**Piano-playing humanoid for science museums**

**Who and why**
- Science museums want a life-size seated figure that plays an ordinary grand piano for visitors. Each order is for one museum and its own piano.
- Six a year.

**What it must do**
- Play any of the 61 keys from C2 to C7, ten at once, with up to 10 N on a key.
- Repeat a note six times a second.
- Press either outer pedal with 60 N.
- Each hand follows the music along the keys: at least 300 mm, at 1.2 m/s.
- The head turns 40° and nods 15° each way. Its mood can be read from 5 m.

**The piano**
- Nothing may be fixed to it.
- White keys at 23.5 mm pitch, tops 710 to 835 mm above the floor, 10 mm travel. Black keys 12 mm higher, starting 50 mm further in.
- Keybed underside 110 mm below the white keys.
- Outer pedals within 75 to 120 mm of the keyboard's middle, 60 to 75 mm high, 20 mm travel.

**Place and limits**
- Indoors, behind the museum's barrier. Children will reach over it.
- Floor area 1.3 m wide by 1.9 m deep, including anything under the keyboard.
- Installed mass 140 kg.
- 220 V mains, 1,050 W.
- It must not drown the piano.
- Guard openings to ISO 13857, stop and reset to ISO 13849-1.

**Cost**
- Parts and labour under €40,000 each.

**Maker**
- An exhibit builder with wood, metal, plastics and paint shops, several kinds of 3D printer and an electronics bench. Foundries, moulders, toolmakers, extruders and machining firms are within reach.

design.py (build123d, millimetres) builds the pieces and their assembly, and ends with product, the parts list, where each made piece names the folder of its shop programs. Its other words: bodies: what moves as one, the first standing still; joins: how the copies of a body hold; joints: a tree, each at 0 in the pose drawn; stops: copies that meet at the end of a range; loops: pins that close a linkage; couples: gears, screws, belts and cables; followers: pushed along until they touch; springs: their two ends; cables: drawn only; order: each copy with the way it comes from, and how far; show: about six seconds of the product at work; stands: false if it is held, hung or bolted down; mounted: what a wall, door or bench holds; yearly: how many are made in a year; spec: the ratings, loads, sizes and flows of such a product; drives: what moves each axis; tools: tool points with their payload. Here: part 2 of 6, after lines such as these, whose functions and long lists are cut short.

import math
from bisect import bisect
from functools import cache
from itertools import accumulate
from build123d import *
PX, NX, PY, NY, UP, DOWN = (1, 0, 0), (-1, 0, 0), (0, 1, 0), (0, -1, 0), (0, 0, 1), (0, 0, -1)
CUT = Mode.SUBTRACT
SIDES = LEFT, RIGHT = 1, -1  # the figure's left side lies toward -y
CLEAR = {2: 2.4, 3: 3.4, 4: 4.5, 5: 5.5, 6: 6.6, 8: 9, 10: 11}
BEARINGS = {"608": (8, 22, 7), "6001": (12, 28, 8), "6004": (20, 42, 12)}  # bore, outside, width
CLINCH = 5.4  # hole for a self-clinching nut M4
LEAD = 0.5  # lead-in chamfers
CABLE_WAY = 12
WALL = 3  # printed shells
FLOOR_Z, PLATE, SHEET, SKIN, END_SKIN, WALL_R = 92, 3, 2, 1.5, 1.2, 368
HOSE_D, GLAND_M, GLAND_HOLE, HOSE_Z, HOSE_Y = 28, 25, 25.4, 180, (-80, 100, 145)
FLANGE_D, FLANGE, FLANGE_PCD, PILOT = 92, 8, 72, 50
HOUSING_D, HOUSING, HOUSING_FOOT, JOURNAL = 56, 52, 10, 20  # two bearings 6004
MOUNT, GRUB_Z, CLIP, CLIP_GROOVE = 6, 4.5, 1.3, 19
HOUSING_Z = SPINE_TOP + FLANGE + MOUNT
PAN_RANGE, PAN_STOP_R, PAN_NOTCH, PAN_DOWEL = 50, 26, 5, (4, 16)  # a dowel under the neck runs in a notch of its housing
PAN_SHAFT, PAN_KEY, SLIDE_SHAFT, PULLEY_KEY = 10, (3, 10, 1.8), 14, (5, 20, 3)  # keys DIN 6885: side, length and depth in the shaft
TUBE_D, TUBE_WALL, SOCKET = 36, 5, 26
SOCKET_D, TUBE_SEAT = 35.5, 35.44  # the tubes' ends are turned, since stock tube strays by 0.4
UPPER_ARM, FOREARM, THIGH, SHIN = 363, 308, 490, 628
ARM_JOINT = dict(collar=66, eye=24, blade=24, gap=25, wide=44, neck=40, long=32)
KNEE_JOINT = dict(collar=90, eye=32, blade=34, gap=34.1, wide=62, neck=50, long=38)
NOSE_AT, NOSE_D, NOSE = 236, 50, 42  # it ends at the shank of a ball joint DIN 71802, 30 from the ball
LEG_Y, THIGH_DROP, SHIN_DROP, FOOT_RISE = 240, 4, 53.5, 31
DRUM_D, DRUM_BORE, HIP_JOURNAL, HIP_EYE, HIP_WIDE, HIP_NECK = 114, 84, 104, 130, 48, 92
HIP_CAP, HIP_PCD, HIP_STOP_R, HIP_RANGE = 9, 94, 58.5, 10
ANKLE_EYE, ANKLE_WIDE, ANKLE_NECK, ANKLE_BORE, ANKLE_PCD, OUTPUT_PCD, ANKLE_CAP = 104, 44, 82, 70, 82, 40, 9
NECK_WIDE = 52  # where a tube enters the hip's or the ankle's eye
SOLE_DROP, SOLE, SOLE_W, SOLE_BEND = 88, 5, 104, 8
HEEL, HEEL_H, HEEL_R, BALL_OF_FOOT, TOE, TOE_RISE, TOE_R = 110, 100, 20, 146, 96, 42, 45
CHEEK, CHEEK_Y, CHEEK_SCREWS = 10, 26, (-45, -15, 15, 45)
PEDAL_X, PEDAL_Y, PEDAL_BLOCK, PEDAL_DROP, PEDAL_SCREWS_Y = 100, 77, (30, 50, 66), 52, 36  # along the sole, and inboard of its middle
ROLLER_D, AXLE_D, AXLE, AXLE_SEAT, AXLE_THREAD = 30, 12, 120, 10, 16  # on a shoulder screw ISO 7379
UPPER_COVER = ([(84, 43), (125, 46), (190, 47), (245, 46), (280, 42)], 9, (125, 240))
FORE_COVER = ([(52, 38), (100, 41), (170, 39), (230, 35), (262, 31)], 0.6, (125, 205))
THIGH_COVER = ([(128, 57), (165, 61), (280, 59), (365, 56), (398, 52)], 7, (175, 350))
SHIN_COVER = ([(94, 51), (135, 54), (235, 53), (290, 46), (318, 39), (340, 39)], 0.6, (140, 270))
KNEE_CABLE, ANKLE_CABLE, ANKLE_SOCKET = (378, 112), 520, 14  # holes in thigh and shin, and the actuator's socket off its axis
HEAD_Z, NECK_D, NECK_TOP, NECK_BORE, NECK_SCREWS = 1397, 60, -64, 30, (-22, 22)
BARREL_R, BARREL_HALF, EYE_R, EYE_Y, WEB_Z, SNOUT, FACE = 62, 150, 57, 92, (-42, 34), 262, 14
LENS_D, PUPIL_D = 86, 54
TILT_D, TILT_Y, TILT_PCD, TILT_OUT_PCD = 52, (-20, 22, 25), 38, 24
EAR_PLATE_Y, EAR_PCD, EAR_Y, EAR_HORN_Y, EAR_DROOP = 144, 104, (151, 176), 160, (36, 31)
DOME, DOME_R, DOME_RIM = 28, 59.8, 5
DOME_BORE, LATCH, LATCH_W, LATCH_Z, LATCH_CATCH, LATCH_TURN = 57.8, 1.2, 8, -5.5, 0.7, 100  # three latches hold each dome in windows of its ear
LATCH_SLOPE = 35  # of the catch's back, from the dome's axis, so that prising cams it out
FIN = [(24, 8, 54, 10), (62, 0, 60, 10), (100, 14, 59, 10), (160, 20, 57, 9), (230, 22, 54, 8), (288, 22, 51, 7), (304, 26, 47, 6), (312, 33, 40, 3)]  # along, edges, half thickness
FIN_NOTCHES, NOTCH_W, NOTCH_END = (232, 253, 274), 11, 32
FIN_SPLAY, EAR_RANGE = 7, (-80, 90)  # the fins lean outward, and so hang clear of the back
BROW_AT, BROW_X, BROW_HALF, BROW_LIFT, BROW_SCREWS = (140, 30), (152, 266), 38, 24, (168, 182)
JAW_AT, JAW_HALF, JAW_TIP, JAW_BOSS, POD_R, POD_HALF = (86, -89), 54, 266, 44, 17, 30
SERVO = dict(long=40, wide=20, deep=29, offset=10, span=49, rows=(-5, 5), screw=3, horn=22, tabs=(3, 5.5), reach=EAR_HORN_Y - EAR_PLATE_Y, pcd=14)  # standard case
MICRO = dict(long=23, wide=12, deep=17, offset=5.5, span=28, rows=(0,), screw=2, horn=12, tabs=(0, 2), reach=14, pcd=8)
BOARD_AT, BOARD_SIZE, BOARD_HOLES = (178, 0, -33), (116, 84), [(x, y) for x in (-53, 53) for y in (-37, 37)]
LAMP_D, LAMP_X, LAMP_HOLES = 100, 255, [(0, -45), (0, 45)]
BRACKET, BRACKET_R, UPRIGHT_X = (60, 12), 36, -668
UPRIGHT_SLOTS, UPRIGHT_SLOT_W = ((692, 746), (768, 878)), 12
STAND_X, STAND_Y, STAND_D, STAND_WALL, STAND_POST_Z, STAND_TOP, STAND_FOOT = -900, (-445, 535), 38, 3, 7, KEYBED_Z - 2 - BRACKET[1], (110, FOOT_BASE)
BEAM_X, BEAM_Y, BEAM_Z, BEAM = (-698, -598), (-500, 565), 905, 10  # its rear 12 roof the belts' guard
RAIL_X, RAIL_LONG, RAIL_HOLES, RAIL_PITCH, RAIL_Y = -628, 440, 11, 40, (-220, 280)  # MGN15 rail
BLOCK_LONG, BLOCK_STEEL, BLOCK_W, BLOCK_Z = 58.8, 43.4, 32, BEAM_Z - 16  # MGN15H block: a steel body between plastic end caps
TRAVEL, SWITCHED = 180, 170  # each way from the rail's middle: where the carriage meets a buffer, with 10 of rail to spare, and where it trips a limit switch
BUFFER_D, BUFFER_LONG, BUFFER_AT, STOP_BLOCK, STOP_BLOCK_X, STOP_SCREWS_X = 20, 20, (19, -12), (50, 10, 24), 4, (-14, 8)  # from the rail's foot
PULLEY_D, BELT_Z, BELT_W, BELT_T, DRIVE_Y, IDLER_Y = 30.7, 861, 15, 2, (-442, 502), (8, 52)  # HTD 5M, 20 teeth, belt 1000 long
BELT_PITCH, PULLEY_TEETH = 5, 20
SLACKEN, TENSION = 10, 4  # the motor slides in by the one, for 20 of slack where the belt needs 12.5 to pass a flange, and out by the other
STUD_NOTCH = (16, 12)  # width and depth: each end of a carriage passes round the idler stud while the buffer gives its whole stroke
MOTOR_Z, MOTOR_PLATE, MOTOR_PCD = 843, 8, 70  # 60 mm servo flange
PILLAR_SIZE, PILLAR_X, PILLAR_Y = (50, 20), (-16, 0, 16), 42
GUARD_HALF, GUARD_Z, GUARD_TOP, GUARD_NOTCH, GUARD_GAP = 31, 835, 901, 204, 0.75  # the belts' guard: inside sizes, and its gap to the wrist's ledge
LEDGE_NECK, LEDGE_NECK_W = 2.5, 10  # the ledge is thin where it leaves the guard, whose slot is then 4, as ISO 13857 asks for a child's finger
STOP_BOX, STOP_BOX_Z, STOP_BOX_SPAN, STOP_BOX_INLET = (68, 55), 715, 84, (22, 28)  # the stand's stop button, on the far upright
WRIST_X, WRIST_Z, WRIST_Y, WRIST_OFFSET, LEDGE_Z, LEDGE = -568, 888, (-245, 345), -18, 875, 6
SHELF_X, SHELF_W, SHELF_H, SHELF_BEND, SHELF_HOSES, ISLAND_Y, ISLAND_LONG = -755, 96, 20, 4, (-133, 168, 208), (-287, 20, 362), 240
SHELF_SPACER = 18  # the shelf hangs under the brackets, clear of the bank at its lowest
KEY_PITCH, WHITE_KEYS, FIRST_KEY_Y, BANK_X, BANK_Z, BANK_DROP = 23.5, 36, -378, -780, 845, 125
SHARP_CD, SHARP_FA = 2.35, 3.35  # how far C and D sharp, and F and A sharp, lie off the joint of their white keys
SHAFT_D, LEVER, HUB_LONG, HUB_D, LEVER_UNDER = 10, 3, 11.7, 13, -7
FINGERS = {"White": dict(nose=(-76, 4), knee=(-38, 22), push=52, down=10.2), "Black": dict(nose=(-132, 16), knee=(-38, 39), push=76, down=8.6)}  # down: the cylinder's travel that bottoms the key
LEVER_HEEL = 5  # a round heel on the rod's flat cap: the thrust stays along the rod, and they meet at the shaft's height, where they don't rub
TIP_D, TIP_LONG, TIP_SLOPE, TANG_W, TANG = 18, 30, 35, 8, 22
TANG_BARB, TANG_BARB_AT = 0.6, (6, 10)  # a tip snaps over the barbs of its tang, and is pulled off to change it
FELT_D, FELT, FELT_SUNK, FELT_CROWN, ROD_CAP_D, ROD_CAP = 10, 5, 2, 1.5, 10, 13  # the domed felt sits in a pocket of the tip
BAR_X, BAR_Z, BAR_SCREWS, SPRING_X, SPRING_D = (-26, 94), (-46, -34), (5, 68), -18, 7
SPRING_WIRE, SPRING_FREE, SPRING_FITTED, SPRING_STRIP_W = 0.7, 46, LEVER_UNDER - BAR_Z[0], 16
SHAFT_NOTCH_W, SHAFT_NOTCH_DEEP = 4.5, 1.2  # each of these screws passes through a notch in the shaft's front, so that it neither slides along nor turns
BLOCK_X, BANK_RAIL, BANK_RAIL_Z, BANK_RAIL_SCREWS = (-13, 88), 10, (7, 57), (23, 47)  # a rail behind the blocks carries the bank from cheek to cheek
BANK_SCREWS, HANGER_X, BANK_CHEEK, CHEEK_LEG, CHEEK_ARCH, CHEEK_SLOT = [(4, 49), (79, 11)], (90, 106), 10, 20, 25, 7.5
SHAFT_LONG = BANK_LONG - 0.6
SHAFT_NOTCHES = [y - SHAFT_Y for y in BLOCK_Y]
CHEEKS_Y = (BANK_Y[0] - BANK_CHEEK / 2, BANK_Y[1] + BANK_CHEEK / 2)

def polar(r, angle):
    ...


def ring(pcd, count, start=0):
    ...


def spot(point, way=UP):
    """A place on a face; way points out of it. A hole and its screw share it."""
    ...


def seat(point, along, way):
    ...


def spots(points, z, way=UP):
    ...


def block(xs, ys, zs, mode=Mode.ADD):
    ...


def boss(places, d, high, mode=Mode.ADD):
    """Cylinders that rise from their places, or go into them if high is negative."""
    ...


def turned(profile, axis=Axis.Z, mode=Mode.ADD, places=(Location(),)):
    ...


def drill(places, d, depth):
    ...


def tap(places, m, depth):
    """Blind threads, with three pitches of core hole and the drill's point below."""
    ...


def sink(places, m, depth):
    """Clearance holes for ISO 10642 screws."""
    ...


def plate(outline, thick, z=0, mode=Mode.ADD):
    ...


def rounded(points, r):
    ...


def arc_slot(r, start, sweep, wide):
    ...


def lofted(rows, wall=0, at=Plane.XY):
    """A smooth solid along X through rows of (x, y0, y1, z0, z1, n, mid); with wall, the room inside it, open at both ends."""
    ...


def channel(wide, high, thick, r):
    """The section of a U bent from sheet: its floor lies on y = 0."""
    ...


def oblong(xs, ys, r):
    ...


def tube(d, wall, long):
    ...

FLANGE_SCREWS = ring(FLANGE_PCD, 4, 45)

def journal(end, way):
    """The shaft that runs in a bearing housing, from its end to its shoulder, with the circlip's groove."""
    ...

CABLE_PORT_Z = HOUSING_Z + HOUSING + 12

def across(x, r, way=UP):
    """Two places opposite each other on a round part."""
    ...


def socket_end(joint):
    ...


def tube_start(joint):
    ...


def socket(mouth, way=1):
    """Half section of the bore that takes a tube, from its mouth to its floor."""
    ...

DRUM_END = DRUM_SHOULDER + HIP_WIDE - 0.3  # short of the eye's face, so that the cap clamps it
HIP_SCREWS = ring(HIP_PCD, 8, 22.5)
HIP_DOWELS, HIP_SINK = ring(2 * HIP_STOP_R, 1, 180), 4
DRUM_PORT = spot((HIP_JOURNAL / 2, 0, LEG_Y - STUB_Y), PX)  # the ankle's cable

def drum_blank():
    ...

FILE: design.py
def make_hip_drum():
    with BuildPart() as p:
        add(drum_blank())
        drill(spots(FLANGE_SCREWS, FLANGE), CLEAR[5], FLANGE)
        tap(spots(HIP_SCREWS, DRUM_END), 5, 13)
        drill([DRUM_PORT], 24, 20)
    return p.part


def hip_cap_blank():
    r, spigot = HIP_EYE / 2 - 1, DRUM_BORE / 2 - 0.1
    with BuildPart() as p:
        turned([(0, -3), (spigot - LEAD, -3), (spigot, -3 + LEAD), (spigot, 0), (r, 0), (r, HIP_CAP - 3), (r - 3, HIP_CAP), (27, HIP_CAP), (27, HIP_CAP + 10), (24, HIP_CAP + 13),
                (16, HIP_CAP + 13), (14, HIP_CAP + 9), (0, HIP_CAP + 9)])
    return p.part


def make_hip_cap():
    with BuildPart() as p:
        add(hip_cap_blank())
        drill(spots(HIP_SCREWS, HIP_CAP), CLEAR[5], HIP_CAP)
        drill(spots(HIP_SCREWS, HIP_CAP), 10, HIP_SINK)
        drill(spots(HIP_DOWELS, HIP_CAP), 4, HIP_CAP)
    return p.part


def eye_outline(outside, neck):
    with BuildSketch() as s:
        Circle(outside / 2)
        Rectangle(neck, NECK_WIDE, align=(Align.MIN, Align.CENTER))
        fillet([v for v in s.vertices() if 1 < v.X < neck - 1 and abs(v.Y) > 1], 12)
    return s.sketch


def eye(outside, wide, neck, bore):
    """A ring with a neck along +X that takes a tube."""
    plate(eye_outline(outside, neck), wide, -wide / 2)
    r, face = bore / 2, wide / 2
    turned([(0, face), (r + LEAD, face), (r, face - LEAD), (r, LEAD - face), (r + LEAD, -face), (0, -face)], mode=CUT)
    turned([(0, neck), *socket(neck)], Axis.X, CUT)
    sink(eye_screws(neck), 5, 9)


def eye_screws(neck):
    return across(neck - SOCKET / 2 + 3, NECK_WIDE / 2, PY)


def hip_slot(side):
    """Radius, start, sweep, width and depth of the slot in which the cap's dowel ends the range, seen on a face."""
    return HIP_STOP_R, 180 + (THIGH_DROP - HIP_RANGE if side > 0 else -THIGH_DROP), HIP_RANGE, 4.1, 5


def make_hip_eye():
    with BuildPart() as p:
        eye(HIP_EYE, HIP_WIDE, HIP_NECK, HIP_JOURNAL)
        drill([spot((HIP_NECK, 0, 0), PX)], CABLE_WAY, HIP_NECK)
        *slot, deep = hip_slot(1)
        for z in (HIP_WIDE / 2 - deep, -HIP_WIDE / 2):
            plate(arc_slot(*slot), deep, z, CUT)
    return p.part


HIP_COLLAR, COLLAR_LAND = (96, 32), 16
COLLAR_SCREW = spot((10, 0, HIP_COLLAR[0] / 2))


def hip_collar_blank():
    (d, long), r = HIP_COLLAR, SOCKET_D / 2
    with BuildPart() as p:
        turned([(r + LEAD, 0), (d / 2 - 6, 0), (d / 2, 6), (d / 2, long - 1), (d / 2 - 1, long), (d / 2 - 5, long), (d / 2 - 5, COLLAR_LAND), (r, COLLAR_LAND), (r, LEAD)], Axis.X)
    return p.part


def make_hip_collar():
    with BuildPart() as p:
        add(hip_collar_blank())
        drill([COLLAR_SCREW], 5.5, 18)
        drill([COLLAR_SCREW], 5, 32)
    return p.part


ANKLE_SCREWS, OUTPUT_SCREWS = ring(ANKLE_PCD, 4, 45), ring(OUTPUT_PCD, 4, 45)


def make_ankle_eye():
    with BuildPart() as p:
        eye(ANKLE_EYE, ANKLE_WIDE, ANKLE_NECK, ANKLE_BORE)
        tap(spots(ANKLE_SCREWS, ANKLE_WIDE / 2) + spots(ANKLE_SCREWS, -ANKLE_WIDE / 2, DOWN), 4, 10)
    return p.part


CHEEK_HOLES = [spot((x, SOLE - SOLE_DROP, CHEEK / 2), NY) for x in CHEEK_SCREWS]


def make_foot_cheek():
    """Flat: x runs toward the toe, y up from the sole."""
    base = SOLE - SOLE_DROP
    with BuildPart() as p:
        with BuildSketch() as s:
            Circle(42)
            Polygon((-58, base), (62, base), (62, base + 16), (30, -10), (-30, -10), (-58, base + 16), align=None)
            fillet([v for v in s.vertices() if base + 1 < v.Y < -1], 12)
            with Locations((0, -56)):
                SlotOverall(44, 14, mode=CUT)
        extrude(amount=CHEEK)
        drill(spots(OUTPUT_SCREWS, CHEEK), CLEAR[4], CHEEK)
        drill([spot((0, 0, CHEEK))], 20.3, CHEEK)
        tap(CHEEK_HOLES, 5, 12)
    return p.part


def ankle_cap_blank():
    with BuildPart() as p:
        turned([(0, -4), (9.5, -4), (10, -3.5), (10, 0), (34, 0), (34, 5), (30, ANKLE_CAP), (13, ANKLE_CAP), (13, 13), (11, 15), (0, 15)])
    return p.part


def make_ankle_cap():
    with BuildPart() as p:
        add(ankle_cap_blank())
        sink(spots(OUTPUT_SCREWS, ANKLE_CAP), 4, ANKLE_CAP)
    return p.part


SOLE_SCREWS = [[(x, s * (CHEEK_Y + CHEEK / 2)) for x in CHEEK_SCREWS] for s in SIDES]  # of the left and of the right foot
PEDAL_SCREWS = [[(PEDAL_X + x, -s * PEDAL_SCREWS_Y) for x in (-8, 8)] for s in SIDES]


def sole_line():
    """Heel, sole and toe along the sheet's middle, in x and z."""
    ahead, rise = polar(TOE, TOE_RISE)
    return [(-HEEL, HEEL_H), (-HEEL, SOLE / 2), (BALL_OF_FOOT, SOLE / 2), (BALL_OF_FOOT + ahead, SOLE / 2 + rise)]


def make_sole():
    with BuildPart() as p:
        with BuildLine(Plane.XZ) as path:
            FilletPolyline(*sole_line(), radius=SOLE_BEND + SOLE / 2)
        with BuildSketch(Plane((-HEEL, 0, HEEL_H), x_dir=PX, z_dir=DOWN)):
            Rectangle(SOLE, SOLE_W)
        sweep(path=path.line)
        toe = Pos(BALL_OF_FOOT, 0, SOLE / 2) * Rot(0, -TOE_RISE, 0)
        fillet([e for e in p.edges() if abs((toe.inverse() * Pos(e.center())).position.X - TOE) < 0.01 and e.length < 2 * SOLE], TOE_R)
        fillet([e for e in p.edges() if abs(e.center().Z - HEEL_H) < 0.01 and e.length < 2 * SOLE], HEEL_R)
        sink(spots(sum(SOLE_SCREWS, []), 0, DOWN), 5, SOLE)
        sink(spots(sum(PEDAL_SCREWS, []), SOLE), 5, SOLE)
    return p.part


PEDAL_HOLES = [spot((x - PEDAL_X, PEDAL_Y - PEDAL_SCREWS_Y, 0)) for x, _ in PEDAL_SCREWS[0]]
AXLE_HOLE = spot((0, 0, -PEDAL_DROP), NY)


def make_pedal_block():
    """Hangs under the sole; its inboard face lies on y = 0, and the axle's shoulder is seated in it."""
    long, wide, high = PEDAL_BLOCK
    with BuildPart() as p:
        block((-long / 2, long / 2), (0, wide), (-high, 0))
        tap(PEDAL_HOLES, 5, 12)
        drill([AXLE_HOLE], AXLE_D, AXLE_SEAT)
        tap([AXLE_HOLE], 10, AXLE_SEAT + AXLE_THREAD + 2)
    return p.part


def make_pedal_roller():
    r, bore, long = ROLLER_D / 2, AXLE_D / 2 + 0.1, AXLE - AXLE_SEAT - 1
    with BuildPart() as p:
        turned([(bore, 0), (r - 1, 0), (r, 1), (r, long - 1), (r - 1, long), (bore, long)])
    return p.part


ARM_SCREW, KNEE_SCREW = (socket_end(joint) - SOCKET / 2 for joint in (ARM_JOINT, KNEE_JOINT))
EYE_SCREW = SOCKET / 2 - 3


def tube_holes(ends, sockets, cover, way, cables=()):
    """A tube's ends, and the places of its socket screws, cover screws and cable holes."""
    r = TUBE_D / 2
    return ends, [at for x, side in sockets for at in across(x, TUBE_SEAT / 2, side)], [at for x in cover[2] for at in across(x, r, way)], [spot((x, -r, 0), NY) for x in cables]


TUBES = {
    "upper arm": tube_holes((tube_start(ARM_JOINT), UPPER_ARM - tube_start(ARM_JOINT)), [(ARM_SCREW, UP), (UPPER_ARM - ARM_SCREW, PY)], UPPER_COVER, UP),
    "forearm": tube_holes((tube_start(ARM_JOINT), NOSE_AT + SOCKET), [(ARM_SCREW, PY), (NOSE_AT + SOCKET / 2, UP)], FORE_COVER, PY),
    "thigh": tube_holes((HIP_NECK - SOCKET, THIGH - tube_start(KNEE_JOINT)), [(HIP_NECK - EYE_SCREW, PY), (THIGH - KNEE_SCREW, UP)], THIGH_COVER, PY, KNEE_CABLE[:1]),
    "shin": tube_holes((tube_start(KNEE_JOINT), SHIN - ANKLE_NECK + SOCKET), [(KNEE_SCREW, UP), (SHIN - ANKLE_NECK + EYE_SCREW, PY)], SHIN_COVER, PY, (KNEE_CABLE[1], ANKLE_CABLE))}


def tube_blank(name):
    """With a turned seat at each end; the thigh's first seat takes the hip collar too."""
    (start, end), r, seat = TUBES[name][0], TUBE_D / 2, TUBE_SEAT / 2
    first, second = start + SOCKET + 1 + COLLAR_LAND * (name == "thigh"), end - SOCKET - 1
    with BuildPart() as p:
        turned([(r - TUBE_WALL, start), (seat - LEAD, start), (seat, start + LEAD), (seat, first), (r, first + LEAD), (r, second - LEAD), (seat, second), (seat, end - LEAD), (seat - LEAD, end),
                (r - TUBE_WALL, end)], Axis.X)
    return p.part


def limb_tube(name):
    _, sockets, covers, ports = TUBES[name]
    with BuildPart() as p:
        add(tube_blank(name))
        drill(sockets, 5, 6)
        drill(covers, 4, 6)
        if ports:
            drill(ports, CABLE_WAY, 8)
    return p.part


def make_upper_arm_tube():
    return limb_tube("upper arm")


def make_forearm_tube():
    return limb_tube("forearm")


def make_thigh_tube():
    return limb_tube("thigh")


def make_shin_tube():
    return limb_tube("shin")


COVER_SEAT = TUBE_D / 2 + 5  # where a cover's screws bear


def cover(rows, gap, screws, wall=2.5):
    """The half above z = 0 of a limb's cover, on two ribs that sit on the tube."""
    with BuildSketch() as s:
        with BuildLine():
            outer, inner = Spline(*rows), Spline(*[(x, r - wall) for x, r in rows])
            Line(outer @ 0, inner @ 0)
            Line(outer @ 1, inner @ 1)
        make_face()
        radii = [(inner @ t).Y + 1 for x in screws for t in [min((k / 200 for k in range(201)), key=lambda t: abs((inner @ t).X - x))]]
        for x, r in zip(screws, radii):
            Polygon((x - 1.5, TUBE_D / 2), (x + 1.5, TUBE_D / 2), (x + 1.5, r), (x - 1.5, r), align=None)
    with BuildPart() as p:
        revolve(s.sketch, Axis.X)
        for x, r in zip(screws, radii):
            boss([spot((x, 0, 0))], 13, r - 0.5)
        drill([spot((0, 0, 0), NX)], TUBE_D, 400)
        block((0, 500), (-99, 99), (-99, gap / 2), CUT)
        drill([spot((x, 0, COVER_SEAT)) for x in screws], CLEAR[4], 10)
        boss([spot((x, 0, COVER_SEAT)) for x in screws], 8.4, 60, CUT)
    return p.part


def make_upper_arm_cover():
    return cover(*UPPER_COVER)


def make_thigh_cover():
    return cover(*THIGH_COVER)


def make_shin_cover():
    return cover(*SHIN_COVER)


def make_forearm_cover():
    """Cut back on top, where the upper arm folds toward it."""
    with BuildPart() as p:
        add(cover(*FORE_COVER))
        start = FORE_COVER[0][0][0]
        plate(rounded([(start - 20, -40), (start + 50, 60), (start - 20, 60)], 2), 60, mode=CUT)
    return p.part


def make_forearm_cover_mirrored():
    with BuildPart() as p:
        add(mirror(make_forearm_cover(), Plane.XY, mode=Mode.PRIVATE))
    return p.part


# Head

NECK_END = HOUSING_Z - HEAD_Z
NECK_FLOOR, NECK_SOCKET = NECK_END + HOUSING + 6, 14
NECK_GRUB = spot((JOURNAL / 2, 0, NECK_END + GRUB_Z), PX)
NECK_PORT, NECK_PORT_MOUTH = spot((-NECK_D / 2, 0, CABLE_PORT_Z - HEAD_Z + 1), NX), 16
NECK_HOLES = spots([(x, 0) for x in NECK_SCREWS], NECK_TOP)
NECK_FOOT = NECK_END + HOUSING + 1
NECK_DOWEL, NECK_DOWEL_IN = spot((PAN_STOP_R, 0, NECK_FOOT), DOWN), 11
NECK_KEYWAY, NECK_KEYWAY_DEEP = PAN_SHAFT / 2 + PAN_KEY[0] - PAN_KEY[2], 12  # opposite the set screw; its round end lies beyond the key


def neck_blank():
    r, foot, bore, shaft = NECK_D / 2, NECK_FOOT, NECK_BORE / 2, PAN_SHAFT / 2
    with BuildPart() as p:
        turned([(0, NECK_END + NECK_SOCKET), (shaft, NECK_END + NECK_SOCKET), (shaft, NECK_END), *journal(NECK_END, 1), (r - 1, foot), (r, foot + 1), (r, NECK_TOP - 1), (r - 1, NECK_TOP),
                (bore, NECK_TOP), (bore, NECK_FLOOR), (0, NECK_FLOOR)])
    return p.part


def make_neck():
    with BuildPart() as p:
        add(neck_blank())
        with BuildSketch(Plane.XY.offset(NECK_END)):
            SlotCenterPoint((-NECK_KEYWAY / 2, 0), (-NECK_KEYWAY, 0), PAN_KEY[0])
        extrude(amount=NECK_KEYWAY_DEEP, mode=CUT)
        drill([NECK_GRUB], 4, 8)
        drill([NECK_DOWEL], PAN_DOWEL[0], NECK_DOWEL_IN + 2)
        drill([NECK_PORT], CABLE_WAY, 20)
        turned([(0, 0), (NECK_PORT_MOUTH / 2, 0), (0, -NECK_PORT_MOUTH / 2)], mode=CUT, places=[NECK_PORT])
        tap(NECK_HOLES, 5, 12)
    return p.part


def side_spots(points, y, way):
    return [spot((x, y, z), way) for x, z in points]


TILT_PLATE, BRACKET_HALF, BRACKET_FOOT = 8, 28, 16
TILT_BACK = TILT_Y[0] - TILT_PLATE
TILT_SCREWS, TILT_OUTPUT_SCREWS = ring(TILT_PCD, 4, 45), ring(TILT_OUT_PCD, 4, 45)


def tilt_outline():
    with BuildSketch() as s:
        Circle(BRACKET_HALF)
        Rectangle(2 * BRACKET_HALF, -NECK_TOP, align=(Align.CENTER, Align.MAX))
    return s.sketch


def make_tilt_bracket():
    with BuildPart() as p:
        extrude(Plane.XZ.offset(-TILT_Y[0]) * tilt_outline(), TILT_PLATE)
        block((-BRACKET_HALF, BRACKET_HALF), (TILT_BACK, BRACKET_FOOT), (NECK_TOP, NECK_TOP + TILT_PLATE))
        sink(side_spots(TILT_SCREWS, TILT_BACK, NY), 3, 8)
        drill([spot((0, TILT_BACK, 0), NY)], 6, 8)
        drill(spots([(x, 0) for x in NECK_SCREWS], NECK_TOP + 8), CLEAR[5], 8)
        drill([spot((0, 0, NECK_TOP + 8))], 20, 8)
    return p.part


def binocular(inset=0):
    """The two eye tubes and the web between them, seen from the front."""
    with BuildSketch(Plane.YZ) as s:
        with Locations((-EYE_Y, 0), (EYE_Y, 0)):
            Circle(EYE_R - inset)
        with Locations((0, sum(WEB_Z) / 2)):
            Rectangle(2 * EYE_Y, WEB_Z[1] - WEB_Z[0] - 2 * inset)
        fillet([v for v in s.vertices() if abs(v.X) < EYE_Y - 1 and abs(v.Y) > 10], 30 + inset)
    return s.sketch


def pod(inset=0):
    with BuildSketch(Plane.XZ) as s:
        with Locations(JAW_AT):
            Circle(POD_R - inset)
            Rectangle(2 * (POD_R - inset), WEB_Z[0] - JAW_AT[1] + 2 + inset, align=(Align.CENTER, Align.MIN))
    return s.sketch


EAR_SCREWS = ring(EAR_PCD, 4, 45)
FACE_SCREWS = [spot((SNOUT - 7, 0, WEB_Z[1])), spot((SNOUT - 7, 0, WEB_Z[0]), DOWN)]


@cache
def skull():
    with BuildPart() as p:
        extrude(binocular(), SNOUT, dir=PX)
        boss([spot((0, -BARREL_HALF, 0), PY)], 2 * BARREL_R, 2 * BARREL_HALF)
        extrude(pod(), POD_HALF, both=True)
        extrude(binocular(WALL), SNOUT, dir=PX, mode=CUT)
        boss([spot((0, -BARREL_HALF, 0), PY)], 2 * (BARREL_R - WALL), 2 * BARREL_HALF, CUT)
        extrude(pod(WALL), POD_HALF - WALL, both=True, mode=CUT)
        for s in SIDES:  # the ear plates' bosses
            for x, z in EAR_SCREWS:
                boss([spot((x * 1.03, s * EAR_PLATE_Y, z * 1.03), (0, s, 0))], 13, -14)
                block((x - 3, x + 3), (s * (EAR_PLATE_Y - 14), s * EAR_PLATE_Y), (z, math.copysign(40, z)))
            drill(side_spots(EAR_SCREWS, s * EAR_PLATE_Y, (0, s, 0)), 2.3, 12)
        drill(FACE_SCREWS, 3.2, WALL)
    return p.part


def servo_window(servo):
    """In the plane of a servo's tabs: its output lies on the origin, its case runs along +X."""
    return oblong((-servo["offset"] - 0.4, servo["long"] - servo["offset"] + 0.4), (-servo["wide"] / 2 - 0.4, servo["wide"] / 2 + 0.4), 0.6)


def servo_screws(servo):
    return [(servo["long"] / 2 - servo["offset"] + s * servo["span"] / 2, y) for s in SIDES for y in servo["rows"]]


BROW_SEATS = [seat((BROW_AT[0], s * (EYE_Y - 3 - MICRO["reach"]), BROW_AT[1]), NX, (0, s, 0)) for s in SIDES]
JAW_SEAT = seat((JAW_AT[0], POD_HALF, JAW_AT[1]), UP, PY)
JAW_INNER = POD_HALF + MICRO["reach"]
EAR_SEATS = [seat((0, s * EAR_PLATE_Y, 0), DOWN, (0, s, 0)) for s in SIDES]
CHEEK_IDLE = (TILT_BACK - 3, TILT_BACK - 10)
BOARD_SPOTS = [Pos(BOARD_AT) * spot((x, y, 0)) for x, y in BOARD_HOLES]


def make_head_base():
    """The lower half of the head; it carries the tilt cheeks, the servos and the board."""
    with BuildPart() as p:
        add(skull())
        block((-99, 300), (-200, 200), (0, 99), CUT)
        with BuildSketch(Plane.XZ) as cheek:
            Circle(24)
            Polygon((-24, 0), (-40, -45), (-22, -56), (22, -56), (40, -40), (24, 0), align=None)
            Circle(BARREL_R - 1, mode=Mode.INTERSECT)
            with Locations((0, -42)):
                Rectangle(70, 60)
            Circle(BARREL_R - 1, mode=Mode.INTERSECT)
        extrude(Pos(0, TILT_Y[2], 0) * cheek.sketch, 8, dir=PY)
        extrude(Pos(0, CHEEK_IDLE[0], 0) * cheek.sketch, 7, dir=NY)
        block((-52, 50), (CHEEK_IDLE[0], TILT_Y[2]), (-70, -34), CUT)
        drill(side_spots(TILT_OUTPUT_SCREWS, TILT_Y[2] + 8, PY), CLEAR[3], 8)
        drill([spot((0, CHEEK_IDLE[1], 0), NY)], BEARINGS["608"][1] + 0.3, 7)  # the bearing is bedded in epoxy, in line with the actuator
        for place in BROW_SEATS:
            y = place.position.Y
            block((BROW_AT[0] - 28, BROW_AT[0] + 16), (y, y - math.copysign(6, y)), (-50, BROW_AT[1] + 11))
        for place in (*BROW_SEATS, JAW_SEAT):
            boss([place * at for at in spots(servo_screws(MICRO), 0)], 5, -7)
            extrude(place * servo_window(MICRO), -8, mode=CUT)
            drill([place * at for at in spots(servo_screws(MICRO), 0)], 1.7, 7)
        boss([spot((JAW_AT[0], 0.5 - JAW_INNER, JAW_AT[1]), NY)], 18, POD_HALF - JAW_INNER - 1)
        drill([spot((JAW_AT[0], 0.5 - JAW_INNER, JAW_AT[1]), NY)], 7, 13)
        boss(BOARD_SPOTS, 7, WEB_Z[0] + 1 - BOARD_AT[2])
        drill(BOARD_SPOTS, 2.3, 7)
    return p.part


def make_head_lid():
    with BuildPart() as p:
        add(skull())
        block((-99, 300), (-200, 200), (-150, 0), CUT)
        for s in SIDES:
            plate(oblong((BROW_AT[0] - 2, BROW_SCREWS[1] + 8), (s * EYE_Y - 4, s * EYE_Y + 4), 2), 30, 40, CUT)
    return p.part


LAMP_SPOTS = [spot((LAMP_X, s * EYE_Y + y, z), NX) for s in SIDES for y, z in LAMP_HOLES]


def make_face_plate():
    front = SNOUT + FACE
    with BuildPart() as p:
        extrude(Pos(SNOUT, 0, 0) * binocular(), FACE, dir=PX)
        fillet(p.faces().sort_by(Axis.X)[-1].edges(), 3)
        extrude(Pos(SNOUT, 0, 0) * binocular(WALL + 0.2), 4, dir=NX)
        extrude(Pos(SNOUT - 4, 0, 0) * binocular(WALL + 2.2), FACE + 4 - WALL, dir=PX, mode=CUT)
        for z in (WEB_Z[0] + WALL + 0.2, WEB_Z[1] - WALL - 9.2):
            block((SNOUT - 12, front - 1), (-6, 6), (z, z + 9))
        drill(FACE_SCREWS, 2.3, 12)
        boss(LAMP_SPOTS, 7, LAMP_X - front + 1)
        drill(LAMP_SPOTS, 2.3, 10)
        eyes = [spot((front, s * EYE_Y, 0), PX) for s in SIDES]
        drill(eyes, LENS_D + 0.3, 1.5)
        drill(eyes, LENS_D - 8, WALL)
        drill([spot((front, 0, -20), PX)], 16, WALL)
    return p.part


def make_eye_lens():
    with BuildPart() as p:
        turned([(0, 0), (LENS_D / 2, 0), (LENS_D / 2, 2), (PUPIL_D / 2 + 2, 6), (PUPIL_D / 2 + 0.1, 6), (PUPIL_D / 2 + 0.1, 3), (0, 3)])
    return p.part


def make_pupil():
    with BuildPart() as p:
        dome(PUPIL_D / 2, 3, 4)
    return p.part


def dome(r, rim, high, wall=0):
    with BuildSketch(Plane.XZ) as s:
        with BuildLine():
            arc = RadiusArc((r, rim), (0, rim + high), -(r * r + high * high) / (2 * high))
            Polyline(arc @ 1, (0, 0), (r, 0), arc @ 0)
        make_face()
    revolve(s.sketch, Axis.Z, mode=CUT if wall else Mode.ADD)


def make_ear_plate():
    with BuildPart() as p:
        boss([spot((0, 0, 0))], 2 * (BARREL_R - WALL) - 0.6, PLATE)
        plate(servo_window(SERVO), PLATE, mode=CUT)
        drill(spots(servo_screws(SERVO), PLATE), 3, PLATE)
        drill(spots(EAR_SCREWS, PLATE), CLEAR[3], PLATE)
    return p.part


def horn_screws(servo):
    return [(s * servo["pcd"] / 2, 0) for s in SIDES]


def latch_back(r):
    """The height of the catch's sloping back at a radius."""
    return LATCH_Z + (DOME_BORE + LATCH_CATCH - r) / math.tan(math.radians(LATCH_SLOPE))


def make_left_ear():
    """Flat: the fin runs along +X, and z points away from the head."""
    deep, web = EAR_Y[1] - EAR_Y[0], EAR_HORN_Y - EAR_Y[0]
    middle = lambda x: deep / 2 + max(x - BARREL_R, 0) * math.tan(math.radians(FIN_SPLAY))
    with BuildPart() as p:
        add(lofted([(x, y0, y1, middle(x) - half, middle(x) + half, 3, middle(x)) for x, y0, y1, half in FIN]))
        with BuildSketch():
            with Locations(*((x, NOTCH_END / 2) for x in FIN_NOTCHES)):
                SlotCenterToCenter(NOTCH_END, NOTCH_W, rotation=90)
        extrude(amount=middle(FIN[-1][0]) + deep, mode=CUT)
        boss([spot((0, 0, 0))], 2 * BARREL_R + 2, deep)
        boss([spot((0, 0, 0))], 2 * (BARREL_R - 2), web, CUT)
        drill([spot((0, 0, deep))], 2 * DOME_BORE, deep - web - WALL)
        drill([spot((0, 0, deep))], 2 * (DOME_R + 0.2), DOME_RIM)
        with PolarLocations(0, 3, LATCH_TURN):
            block((DOME_BORE - 1, BARREL_R + 2), (-LATCH_W / 2 - 0.5, LATCH_W / 2 + 0.5), (web + WALL, deep - DOME_RIM + latch_back(DOME_BORE - 0.4)), CUT)
        block((-4, 4), (-DOME_R, -BARREL_R - 2), (deep - DOME_RIM - 1, deep), CUT)  # for prising the dome off
        drill(spots(horn_screws(SERVO), web + WALL), CLEAR[3], WALL)
    return p.part


def make_right_ear():
    with BuildPart() as p:
        add(mirror(make_left_ear(), Plane.XZ, mode=Mode.PRIVATE))
    return p.part


def make_ear_dome():
    with BuildPart() as p:
        dome(DOME_R, DOME_RIM, DOME)
        dome(DOME_R - 2.8, DOME_RIM - 1, DOME - 1.6, wall=2.5)
        face, foot = DOME_BORE - 0.4, LATCH_Z - 2.2
        with PolarLocations(0, 3):
            block((face - 2, DOME_R + 1), (-LATCH_W / 2 - 1, LATCH_W / 2 + 1), (0, DOME_RIM - 1), CUT)
        with BuildSketch(Plane.XZ) as latch:
            Polygon((face - LATCH, foot), (face, foot), (DOME_BORE + LATCH_CATCH, LATCH_Z - 0.3), (DOME_BORE + LATCH_CATCH, LATCH_Z), (face, latch_back(face)), (face, DOME_RIM + 1), (face - LATCH, DOME_RIM + 1), align=None)
        for turn in range(0, 360, 120):
            extrude(Rot(0, 0, turn) * latch.sketch, LATCH_W / 2, both=True)
    return p.part


def make_brow():
    """About its hinge, shut."""
    xs, r = [x - BROW_AT[0] for x in BROW_X], EYE_R + 0.6
    with BuildPart() as p:
        boss([spot((xs[0], 0, -BROW_AT[1]), PX)], 2 * (r + 4), xs[1] - xs[0])
        boss([spot((xs[0], 0, -BROW_AT[1]), PX)], 2 * r, xs[1] - xs[0], CUT)
        plate(rounded([(xs[0], -BROW_HALF + 14), (xs[1], -BROW_HALF - 4), (xs[1], BROW_HALF + 4), (xs[0], BROW_HALF - 14)], 14), 60, mode=Mode.INTERSECT)
        drill(BROW_SPOTS, 2.5, 4)
        boss(BROW_SPOTS, 4.8, 4, CUT)
    return p.part


BROW_PAD = EYE_R + 0.6 - BROW_AT[1]
BROW_SPOTS = [spot((x - BROW_AT[0], 0, BROW_PAD + 2)) for x in BROW_SCREWS]


def make_brow_lever():
    xs = [x - BROW_AT[0] for x in BROW_SCREWS]
    with BuildPart() as p:
        with BuildSketch(Plane.XZ) as s:
            Circle(9)
            Polygon((0, -7), (xs[1] + 4, BROW_PAD - 12), (xs[1] + 4, BROW_PAD + 1), (xs[0] - 5, BROW_PAD + 1), (xs[0] - 9, BROW_PAD - 9), (0, 7), align=None)
        extrude(amount=3, both=True)
        boss([spot((-20, 0, -BROW_AT[1]), PX)], 2 * (EYE_R + 0.6), 80, Mode.INTERSECT)
        drill(BROW_SPOTS, 1.7, 9)
        drill(side_spots(horn_screws(MICRO), 3, PY), CLEAR[2], 6)
    return p.part


def make_jaw():
    """About its hinge: a thin tray on two round bosses."""
    tip = JAW_TIP - JAW_AT[0]
    with BuildPart() as p:
        plate(rounded([(6, -JAW_HALF), (tip, 6 - JAW_HALF), (tip, JAW_HALF - 6), (6, JAW_HALF)], 5), 14, -6)
        fillet(p.faces().sort_by(Axis.Z)[0].edges(), 4)
        plate(oblong((POD_R + 12, tip - WALL), (-JAW_INNER, JAW_INNER), 4), 14, -6 + WALL, CUT)
        block((0, POD_R + 9), (-JAW_INNER, JAW_INNER), (-10, 10), CUT)
        for s in SIDES:
            boss([spot((0, s * JAW_INNER, 0), (0, s, 0))], JAW_BOSS, JAW_HALF - JAW_INNER + 3)
            drill([spot((0, s * (JAW_HALF + 3), 0), (0, s, 0))], 22, 4)
        drill([spot((0, -JAW_HALF, 0), NY)], 8.2, 10)
        drill([JAW_HORN * at for at in spots(horn_screws(MICRO), JAW_HALF - JAW_INNER)], CLEAR[2], 10)
    return p.part


JAW_HORN = seat((0, JAW_INNER, 0), PX, PY)


def make_head_board():
    with BuildPart() as p:
        plate(oblong(*((-size / 2, size / 2) for size in BOARD_SIZE), 3), 1.6)
        drill(spots(BOARD_HOLES, 1.6), 3.2, 1.6)
    return p.part


def make_eye_board():
    with BuildPart() as p:
        boss([spot((0, 0, 0))], LAMP_D, 1.6)
        drill(spots(LAMP_HOLES, 1.6), 3.2, 1.6)
    return p.part


# Stand

ANCHORS, JACKS = ring(80, 3, 60), ring(80, 3)  # three set screws level each foot to the keys, and three anchors hold it down


def stand_foot_blank():
    (d, thick), r = STAND_FOOT, STAND_D / 2 + 0.1
    with BuildPart() as p:
        turned([(8, 0), (d / 2, 0), (d / 2, thick - 3), (d / 2 - 3, thick), (r + LEAD, thick), (r, thick - LEAD), (r, STAND_POST_Z), (8, STAND_POST_Z)])
    return p.part


def make_stand_foot():
    with BuildPart() as p:
        add(stand_foot_blank())
        drill(spots(ANCHORS, STAND_FOOT[1]), CLEAR[8], STAND_FOOT[1])
        drill(spots(JACKS, STAND_FOOT[1]), 8, STAND_FOOT[1])
    return p.part


def make_stand_post():
    with BuildPart() as p:
        tube(STAND_D, STAND_WALL, STAND_TOP - STAND_POST_Z)
    return p.part


BRACKET_END = STAND_X - 30
SHELF_Z = STAND_TOP - SHELF_SPACER - PLATE
UPRIGHT_SCREWS = [(UPRIGHT_X, y) for y in (-18, 18)]
SHELF_SCREWS = [(SHELF_X + x, 0) for x in (-25, 25)]
STOP_BOX_HOLES = [spot((UPRIGHT_X + BRACKET[1] / 2, 0, STOP_BOX_Z + s * STOP_BOX_SPAN / 2), PX) for s in SIDES]


def make_stand_bracket():
    wide, thick = BRACKET
    with BuildPart() as p:
        with BuildLine(Plane.XZ) as path:
            FilletPolyline((BRACKET_END, STAND_TOP + thick / 2), (UPRIGHT_X, STAND_TOP + thick / 2), (UPRIGHT_X, BEAM_Z), radius=BRACKET_R)
        with BuildSketch(Plane((BRACKET_END, 0, STAND_TOP + thick / 2), x_dir=PY, z_dir=PX)):
            Rectangle(wide, thick)
        sweep(path=path.line)
        tap(spots(UPRIGHT_SCREWS, BEAM_Z), 6, 14)
        with BuildSketch(Plane.YZ.offset(UPRIGHT_X)):
            for low, high in UPRIGHT_SLOTS:
                with Locations((0, (low + high) / 2)):
                    SlotOverall(high - low, UPRIGHT_SLOT_W, rotation=90)
        extrude(amount=thick / 2, both=True, mode=CUT)
        drill(spots(SHELF_SCREWS, STAND_TOP, DOWN), 5, thick)
        tap(STOP_BOX_HOLES, 4, 7)
    return p.part


BEAM_TOP = BEAM_Z + BEAM
BEAM_SCREWS = [(x, y + dy) for y in STAND_Y for x, dy in UPRIGHT_SCREWS]
HANGER_SCREWS = [(BANK_X + x, y) for y in CHEEKS_Y for x in HANGER_X]
RAIL_SCREWS = [(RAIL_X, y + RAIL_PITCH * (k - RAIL_HOLES // 2)) for y in RAIL_Y for k in range(RAIL_HOLES)]

PILLAR_SCREWS = [(RAIL_X + x, y - s * PILLAR_Y) for s, y in zip(SIDES, DRIVE_Y) for x in PILLAR_X]
PILLAR_SLOTS = [(x, y - math.copysign(SLACKEN - TENSION, y) / 2) for x, y in PILLAR_SCREWS]
CARRIAGE_HALF = 35
RAIL_ENDS = [(y, end) for y in RAIL_Y for end in (-1, 1)]
STOPS_Y = [y + end * (TRAVEL + CARRIAGE_HALF + BUFFER_LONG + STOP_BLOCK[1] / 2) for y, end in RAIL_ENDS]
STOP_SCREWS = [(RAIL_X + x, y) for y in STOPS_Y for x in STOP_SCREWS_X]
IDLERS = [(RAIL_X, y) for y in IDLER_Y]
SENSOR_W, SENSOR_LONG, SENSOR_HOLES, SENSOR_GAP = 10, 28, (-8, 8), 1  # its face, midway between its screws, looks across the gap at the ball block's steel body
SENSORS = [(RAIL_X - (BLOCK_W + SENSOR_W) / 2 - SENSOR_GAP, y + end * (SWITCHED + BLOCK_STEEL / 2)) for y, end in RAIL_ENDS]  # the inner ones also home the slides
SENSOR_SCREWS = [(x, y + dy) for x, y in SENSORS for dy in SENSOR_HOLES]
GUARD_Y = (BEAM_Y[0], sum(DRIVE_Y) - BEAM_Y[0])
GUARD_SCREWS = [(RAIL_X + x, sum(GUARD_Y) / 2 + y) for x, y in ((-25, -300), (-25, 0), (25, 0), (-25, 300))]
STRIP_HOLES = [(sum(GUARD_Y) / 2 + y, BEAM_Z + BEAM / 2) for y in (-480, -160, 160, 480)]
STRIP_SCREWS = [spot((BEAM_X[1], y, z), PX) for y, z in STRIP_HOLES]


def make_beam():
    with BuildPart() as p:
        block(BEAM_X, BEAM_Y, (BEAM_Z, BEAM_TOP))
        sink(spots(BEAM_SCREWS + IDLERS, BEAM_TOP), 6, BEAM)
        sink(spots(HANGER_SCREWS + STOP_SCREWS, BEAM_TOP), 5, BEAM)
        with BuildSketch(Plane.XY.offset(BEAM_Z)):
            with Locations(*PILLAR_SLOTS):
                SlotCenterToCenter(SLACKEN + TENSION, CLEAR[5], rotation=90)
        extrude(amount=BEAM, mode=CUT)
        drill(spots(RAIL_SCREWS + SENSOR_SCREWS, BEAM_TOP), 3, BEAM)
        drill(spots(GUARD_SCREWS, BEAM_TOP), 4, BEAM)
        tap(STRIP_SCREWS, 4, 10)
    return p.part


STOP_HOLES, BUFFER_HOLE = spots([(x, 0) for x in STOP_SCREWS_X], 0), spot((BUFFER_AT[0], STOP_BLOCK[1] / 2, BUFFER_AT[1]), PY)


def make_stop_block():
    """Hangs from the beam beyond a rail's end, and carries a buffer."""
    with BuildPart() as p:
        with Locations((STOP_BLOCK_X, 0)):
            Box(*STOP_BLOCK, align=(Align.CENTER, Align.CENTER, Align.MAX))
        tap(STOP_HOLES, 5, 12)
        drill([BUFFER_HOLE], 6, STOP_BLOCK[1])
    return p.part


GUARD_LIP = LEDGE_Z - LEDGE_NECK - GUARD_GAP


def make_belt_guard():
    """A tray under both belts, about the rail; the motors fill the notches in its floor."""
    floor, outside = GUARD_Z - SHEET, GUARD_HALF + SHEET
    with BuildPart() as p:
        extrude(Pos(RAIL_X, GUARD_Y[0], floor) * (Plane.XZ * channel(2 * outside, GUARD_TOP - floor, SHEET, SHEET)), GUARD_Y[1] - GUARD_Y[0], dir=PY)
        block((RAIL_X, RAIL_X + outside), GUARD_Y, (GUARD_LIP, GUARD_TOP), CUT)
        for s, y in zip(SIDES, GUARD_Y):
            block((RAIL_X - outside, RAIL_X + outside), (y, y + s * GUARD_NOTCH), (floor, GUARD_Z + SHEET), CUT)
        drill(spots(GUARD_SCREWS, GUARD_Z), CLEAR[4], SHEET)
    return p.part


def make_guard_end():
    """Flat: x across the beam, y up. It shuts the tray's end and ties its walls."""
    with BuildPart() as p:
        plate(oblong((-GUARD_HALF - SHEET, GUARD_HALF + SHEET), (GUARD_Z + SHEET, GUARD_TOP), 1), SHEET)
    return p.part


def make_guard_strip():
    """Flat: x along the beam, y up. It closes the guard above the wrists' ledges."""
    with BuildPart() as p:
        plate(oblong((GUARD_Y[0] + 1, GUARD_Y[1] - 1), (LEDGE_Z + GUARD_GAP, BEAM_TOP), 3), SHEET)
        drill(spots(STRIP_HOLES, SHEET), CLEAR[4], SHEET)
    return p.part


MOTOR_SCREWS = ring(MOTOR_PCD, 4, 45)
PILLAR, PILLAR_HOLES = BEAM_Z - MOTOR_Z - MOTOR_PLATE, [(x, -PILLAR_Y) for x in PILLAR_X]


def make_motor_pillar():
    with BuildPart() as p:
        Box(*PILLAR_SIZE, PILLAR, align=(Align.CENTER, Align.CENTER, Align.MIN))
        drill(spots([(x, 0) for x in PILLAR_X], PILLAR), CLEAR[5], PILLAR)
    return p.part


def make_motor_plate():
    with BuildPart() as p:
        plate(oblong((-30, 30), (-PILLAR_Y - PILLAR_SIZE[1] / 2, 32), 4), MOTOR_PLATE)
        drill([spot((0, 0, MOTOR_PLATE))], 50.3, MOTOR_PLATE)  # pilot of the 60 mm flange
        sink(spots(MOTOR_SCREWS, MOTOR_PLATE), 4, MOTOR_PLATE)
        drill(spots(PILLAR_HOLES, MOTOR_PLATE), 5, MOTOR_PLATE)
    return p.part


IDLER_FOOT, IDLER_TOP, IDLER_D, STRAP_W = BELT_Z - 2, BELT_Z + BELT_W + 2, 8, 18


def make_idler_stud():
    """Hangs from the beam; the idler and the strap are clamped on its lower end."""
    end, r = IDLER_FOOT - PLATE + 0.5, IDLER_D / 2 - 0.01
    with BuildPart() as p:
        turned([(0, end), (r - LEAD, end), (r, end + LEAD), (r, IDLER_TOP), (6.5, IDLER_TOP), (6.5, BEAM_Z), (0, BEAM_Z)])
        tap([spot((0, 0, BEAM_Z))], 6, 12)
        tap([spot((0, 0, end), DOWN)], 5, 11)
    return p.part


def make_idler_strap():
    """Ties the two studs' ends, so that each belt's pull is met by the other's."""
    with BuildPart() as p:
        with BuildSketch():
            with Locations((RAIL_X, sum(IDLER_Y) / 2)):
                SlotCenterToCenter(IDLER_Y[1] - IDLER_Y[0], STRAP_W, rotation=90)
        extrude(amount=PLATE)
        drill(spots(IDLERS, PLATE), IDLER_D, PLATE)
    return p.part


CARRIAGE_Z, CARRIAGE_TOP = BLOCK_Z - 8.5, BEAM_Z - 2
BELT_OUT = PULLEY_D / 2 + BELT_T
BLOCK_SCREWS = [(x, y) for x in (-12.5, 12.5) for y in (-12.5, 12.5)]  # MGN15H block
WRIST_ON_CARRIAGE = (WRIST_X - RAIL_X, WRIST_OFFSET)
CARRIAGE_BACK, CARRIAGE_WEB, CARRIAGE_END = -17, BELT_OUT + 10, WRIST_ON_CARRIAGE[0] + 12
CLAMP, CLAMP_HALF, CLAMP_Z, CLAMP_HEEL = 6, 16, (BELT_Z - 8, BELT_Z + BELT_W + 1), BELT_Z - 0.3
CLAMP_HOLES = [(k * 2 * BELT_PITCH, BELT_Z - 4.5) for k in (-1, 0, 1)]
CLAMP_TEETH, TOOTH_W, TOOTH = [(k - 2.5) * BELT_PITCH for k in range(6)], 3, 2.2
CLAMP_SCREWS = [spot((CARRIAGE_WEB, y, z), PX) for y, z in CLAMP_HOLES]
STUD_NOTCH_Y = CARRIAGE_HALF - STUD_NOTCH[1] + STUD_NOTCH[0] / 2  # the middle of its round end


def make_carriage():
    """Under the ball block; its web takes the belt and meets the buffers, its ledge takes the wrist."""
    back, web, end = CARRIAGE_BACK, CARRIAGE_WEB, CARRIAGE_END
    with BuildPart() as p:
        with BuildSketch(Plane.XZ) as s:
            Polygon((back, CARRIAGE_Z), (BELT_OUT, CARRIAGE_Z), (BELT_OUT, BELT_Z - 8), (web, BELT_Z - 8), (web, LEDGE_Z - LEDGE), (end, LEDGE_Z - LEDGE), (end, LEDGE_Z), (web, LEDGE_Z),
                    (web, CARRIAGE_TOP), (BELT_OUT, CARRIAGE_TOP), (BELT_OUT, BLOCK_Z), (back, BLOCK_Z), align=None)
        extrude(amount=CARRIAGE_HALF, both=True)
        block((web, web + LEDGE_NECK_W), (-CARRIAGE_HALF, CARRIAGE_HALF), (LEDGE_Z - LEDGE, LEDGE_Z - LEDGE_NECK), CUT)
        with BuildSketch(Plane.XY.offset(CARRIAGE_Z)):
            for side in SIDES:
                SlotCenterPoint((0, side * CARRIAGE_HALF), (0, side * STUD_NOTCH_Y), STUD_NOTCH[0])
        extrude(amount=BLOCK_Z - CARRIAGE_Z, mode=CUT)
        sink(spots(BLOCK_SCREWS, CARRIAGE_Z, DOWN), 3, BLOCK_Z - CARRIAGE_Z)
        drill(spots([WRIST_ON_CARRIAGE], LEDGE_Z), 8.2, LEDGE)
        drill(CLAMP_SCREWS, CLEAR[3], 10)
    return p.part


def make_belt_clamp():
    """Flat: x along the belt, y up. Its heel is screwed to the carriage, and six of the belt's teeth lie in its grooves."""
    top = CLAMP + BELT_T
    with BuildPart() as p:
        plate(oblong((-CLAMP_HALF, CLAMP_HALF), CLAMP_Z, 0.5), top)
        block((-CLAMP_HALF, CLAMP_HALF), (CLAMP_HEEL, CLAMP_Z[1]), (CLAMP, top), CUT)
        with BuildSketch(Plane.XY.offset(top)):
            with Locations(*((x, BELT_Z + BELT_W) for x in CLAMP_TEETH)):
                SlotCenterToCenter(2 * BELT_W, TOOTH_W, rotation=90)
        extrude(amount=-BELT_T - TOOTH, mode=CUT)
        drill(spots(CLAMP_HOLES, top), 3, top)
    return p.part


SHELF_Y = (STAND_Y[0] - BRACKET[0] / 2, STAND_Y[1] + BRACKET[0] / 2)
ISLAND_SCREWS = [(SHELF_X, y + s * (ISLAND_LONG / 2 - 6)) for y in ISLAND_Y for s in SIDES]
SHELF_FIXINGS = [(x, y) for y in STAND_Y for x, _ in SHELF_SCREWS]
SHELF_EARTH = (SHELF_X + 30, SHELF_HOSES[2] + 23)


def make_valve_shelf():
    with BuildPart() as p:
        extrude(Pos(SHELF_X, SHELF_Y[0], 0) * (Plane.XZ * channel(SHELF_W, SHELF_H, PLATE, SHELF_BEND)), SHELF_Y[1] - SHELF_Y[0], dir=PY)
        drill(spots(SHELF_FIXINGS, PLATE), CLEAR[5], PLATE)
        drill(spots(ISLAND_SCREWS, PLATE), CLINCH, PLATE)
        drill(spots([SHELF_EARTH], PLATE), 4, PLATE)
        drill(spots([(SHELF_X, y) for y in SHELF_HOSES], PLATE), GLAND_HOLE, PLATE)
    return p.part


# Finger bank. Flat pieces: x as in the product, y up, the shaft on the origin.

def tip_mouth(kind):
    (x, y), (dx, dy) = FINGERS[kind]["nose"], polar(TIP_LONG, TIP_SLOPE)
    return x + dx, y + dy


def tang():
    """Its corners, from the tip's mouth along the top and back along the underside."""
    half, (back, front) = TANG_W / 2, TANG_BARB_AT
    top = [(0, half), (-back, half), (-back, half + TANG_BARB), (-front, half), (-TANG, half)]
    return top + [(x, -y) for x, y in reversed(top)]


def lever(kind):
    """A swan's neck: a black finger's arches over the white tips beside it."""
    tip, push, (knee_x, knee_y) = Pos(*tip_mouth(kind)) * Rot(0, 0, TIP_SLOPE), FINGERS[kind]["push"], FINGERS[kind]["knee"]
    on_tip = lambda x, y: tuple((tip * Pos(x, y)).position)[:2]
    half, heel = TANG_W / 2, LEVER_UNDER + LEVER_HEEL
    neck = [on_tip(8, -half), (knee_x, knee_y), (SPRING_X - 8, LEVER_UNDER), (0, LEVER_UNDER), (push, heel - 2), (push, heel + 4), (-12, 8), (knee_x + 8, knee_y + 12), on_tip(14, half + 2), on_tip(4, half)]
    with BuildPart() as p:
        with BuildSketch() as s:
            Polygon(*neck, *(on_tip(*corner) for corner in tang()[1:-1]), align=None)
            fillet([v for v in s.vertices() if any(math.dist((v.X, v.Y), corner) < 0.01 for corner in neck)], 2)
            Circle(11)
            with Locations((push, heel)):
                Circle(LEVER_HEEL)
            with Locations((SPRING_X, LEVER_UNDER)):
                Rectangle(4, 10)  # the spring's peg
        extrude(amount=LEVER / 2, both=True)
        drill([spot((0, 0, LEVER))], HUB_D, 2 * LEVER)
    return p.part


def make_white_lever():
    return lever("White")


def make_black_lever():
    return lever("Black")


BUSH_SEAT, BUSH_PLAY, BUSH_FLANGE, BARB, BARB_Z = HUB_D + 0.02, 0.06, 17, 0.3, LEVER / 2 + 0.1


def bush(offset):
    """It snaps into its lever, which then lies between flange and barb, on z = 0. All bushes are of one length; a sharp's holds its lever nearer the flange's end by offset."""
    foot, end = offset - HUB_LONG / 2, offset + HUB_LONG / 2
    bore, flange, r, nose = (SHAFT_D + BUSH_PLAY) / 2, BUSH_FLANGE / 2, BUSH_SEAT / 2, HUB_D / 2 - 0.1
    with BuildPart() as p:
        turned([(bore, foot), (flange, foot), (flange, -LEVER / 2), (r, -LEVER / 2), (r, BARB_Z), (HUB_D / 2 + BARB, BARB_Z), (HUB_D / 2 + BARB, BARB_Z + 0.4), (nose, BARB_Z + 2), (nose, end), (bore, end)])
    return p.part


def make_finger_bush():
    return bush(0)


def make_sharp_bush_cd():
    return bush(SHARP_CD)


def make_sharp_bush_fa():
    return bush(SHARP_FA)


TIP_FLAT = Pos(0, 0, -TIP_LONG) * Rot(0, TIP_SLOPE - 90, 0) * Pos(0, 0, FELT - FELT_SUNK - TIP_D / 2)
FELT_SEAT = TIP_FLAT * spot((0, 0, FELT_SUNK), DOWN)


def tang_socket(mode):
    with BuildSketch(Plane((0, 0, 0), x_dir=UP, z_dir=PY)) as s:
        Polygon(*tang(), align=None)
    extrude(s.sketch, LEVER / 2, both=True, mode=mode)


def make_fingertip():
    """Its mouth lies on z = 0 and its nose points down; the felt's crown completes the round of the nose."""
    r = TIP_D / 2
    with BuildPart() as p:
        with BuildSketch(Plane.XZ):
            with BuildLine():
                Polyline((0, -TIP_LONG - r), (0, 0), (r, 0), (r, -TIP_LONG))
                RadiusArc((r, -TIP_LONG), (0, -TIP_LONG - r), r)
            make_face()
        revolve(axis=Axis.Z)
        split(bisect_by=Plane(TIP_FLAT), keep=Keep.TOP)
        boss([FELT_SEAT], FELT_D, FELT, CUT)
        tang_socket(CUT)
    return p.part


def make_finger_spring():
    with BuildPart() as p:
        tube(SPRING_D, SPRING_WIRE, SPRING_FITTED)
    return p.part


def finger_shaft_blank():
    r = SHAFT_D / 2
    with BuildPart() as p:
        turned([(0, 0), (r - 1, 0), (r, 1), (r, SHAFT_LONG - 1), (r - 1, SHAFT_LONG), (0, SHAFT_LONG)])
    return p.part


def make_finger_shaft():
    """The fingers are threaded on it one by one, on the bench. Its notches lie inside the bank's blocks, where no bush runs."""
    r = SHAFT_D / 2
    with BuildPart() as p:
        add(finger_shaft_blank())
        for z in SHAFT_NOTCHES:
            block((r - SHAFT_NOTCH_DEEP, SHAFT_D), (-r, r), (z - SHAFT_NOTCH_W / 2, z + SHAFT_NOTCH_W / 2), CUT)
    return p.part


BANK_TOP = BEAM_Z - BANK_Z
BLOCK_TOP = BANK_TOP - 1
BLOCK_HOLES = [spot((BLOCK_X[1], z, 0), PX) for z in BANK_RAIL_SCREWS] + [spot((x, BAR_Z[1], 0), NY) for x in BAR_SCREWS]
KEEPER_Z, KEEPER_SINK = 24, 8  # where its head bears, and the counterbore
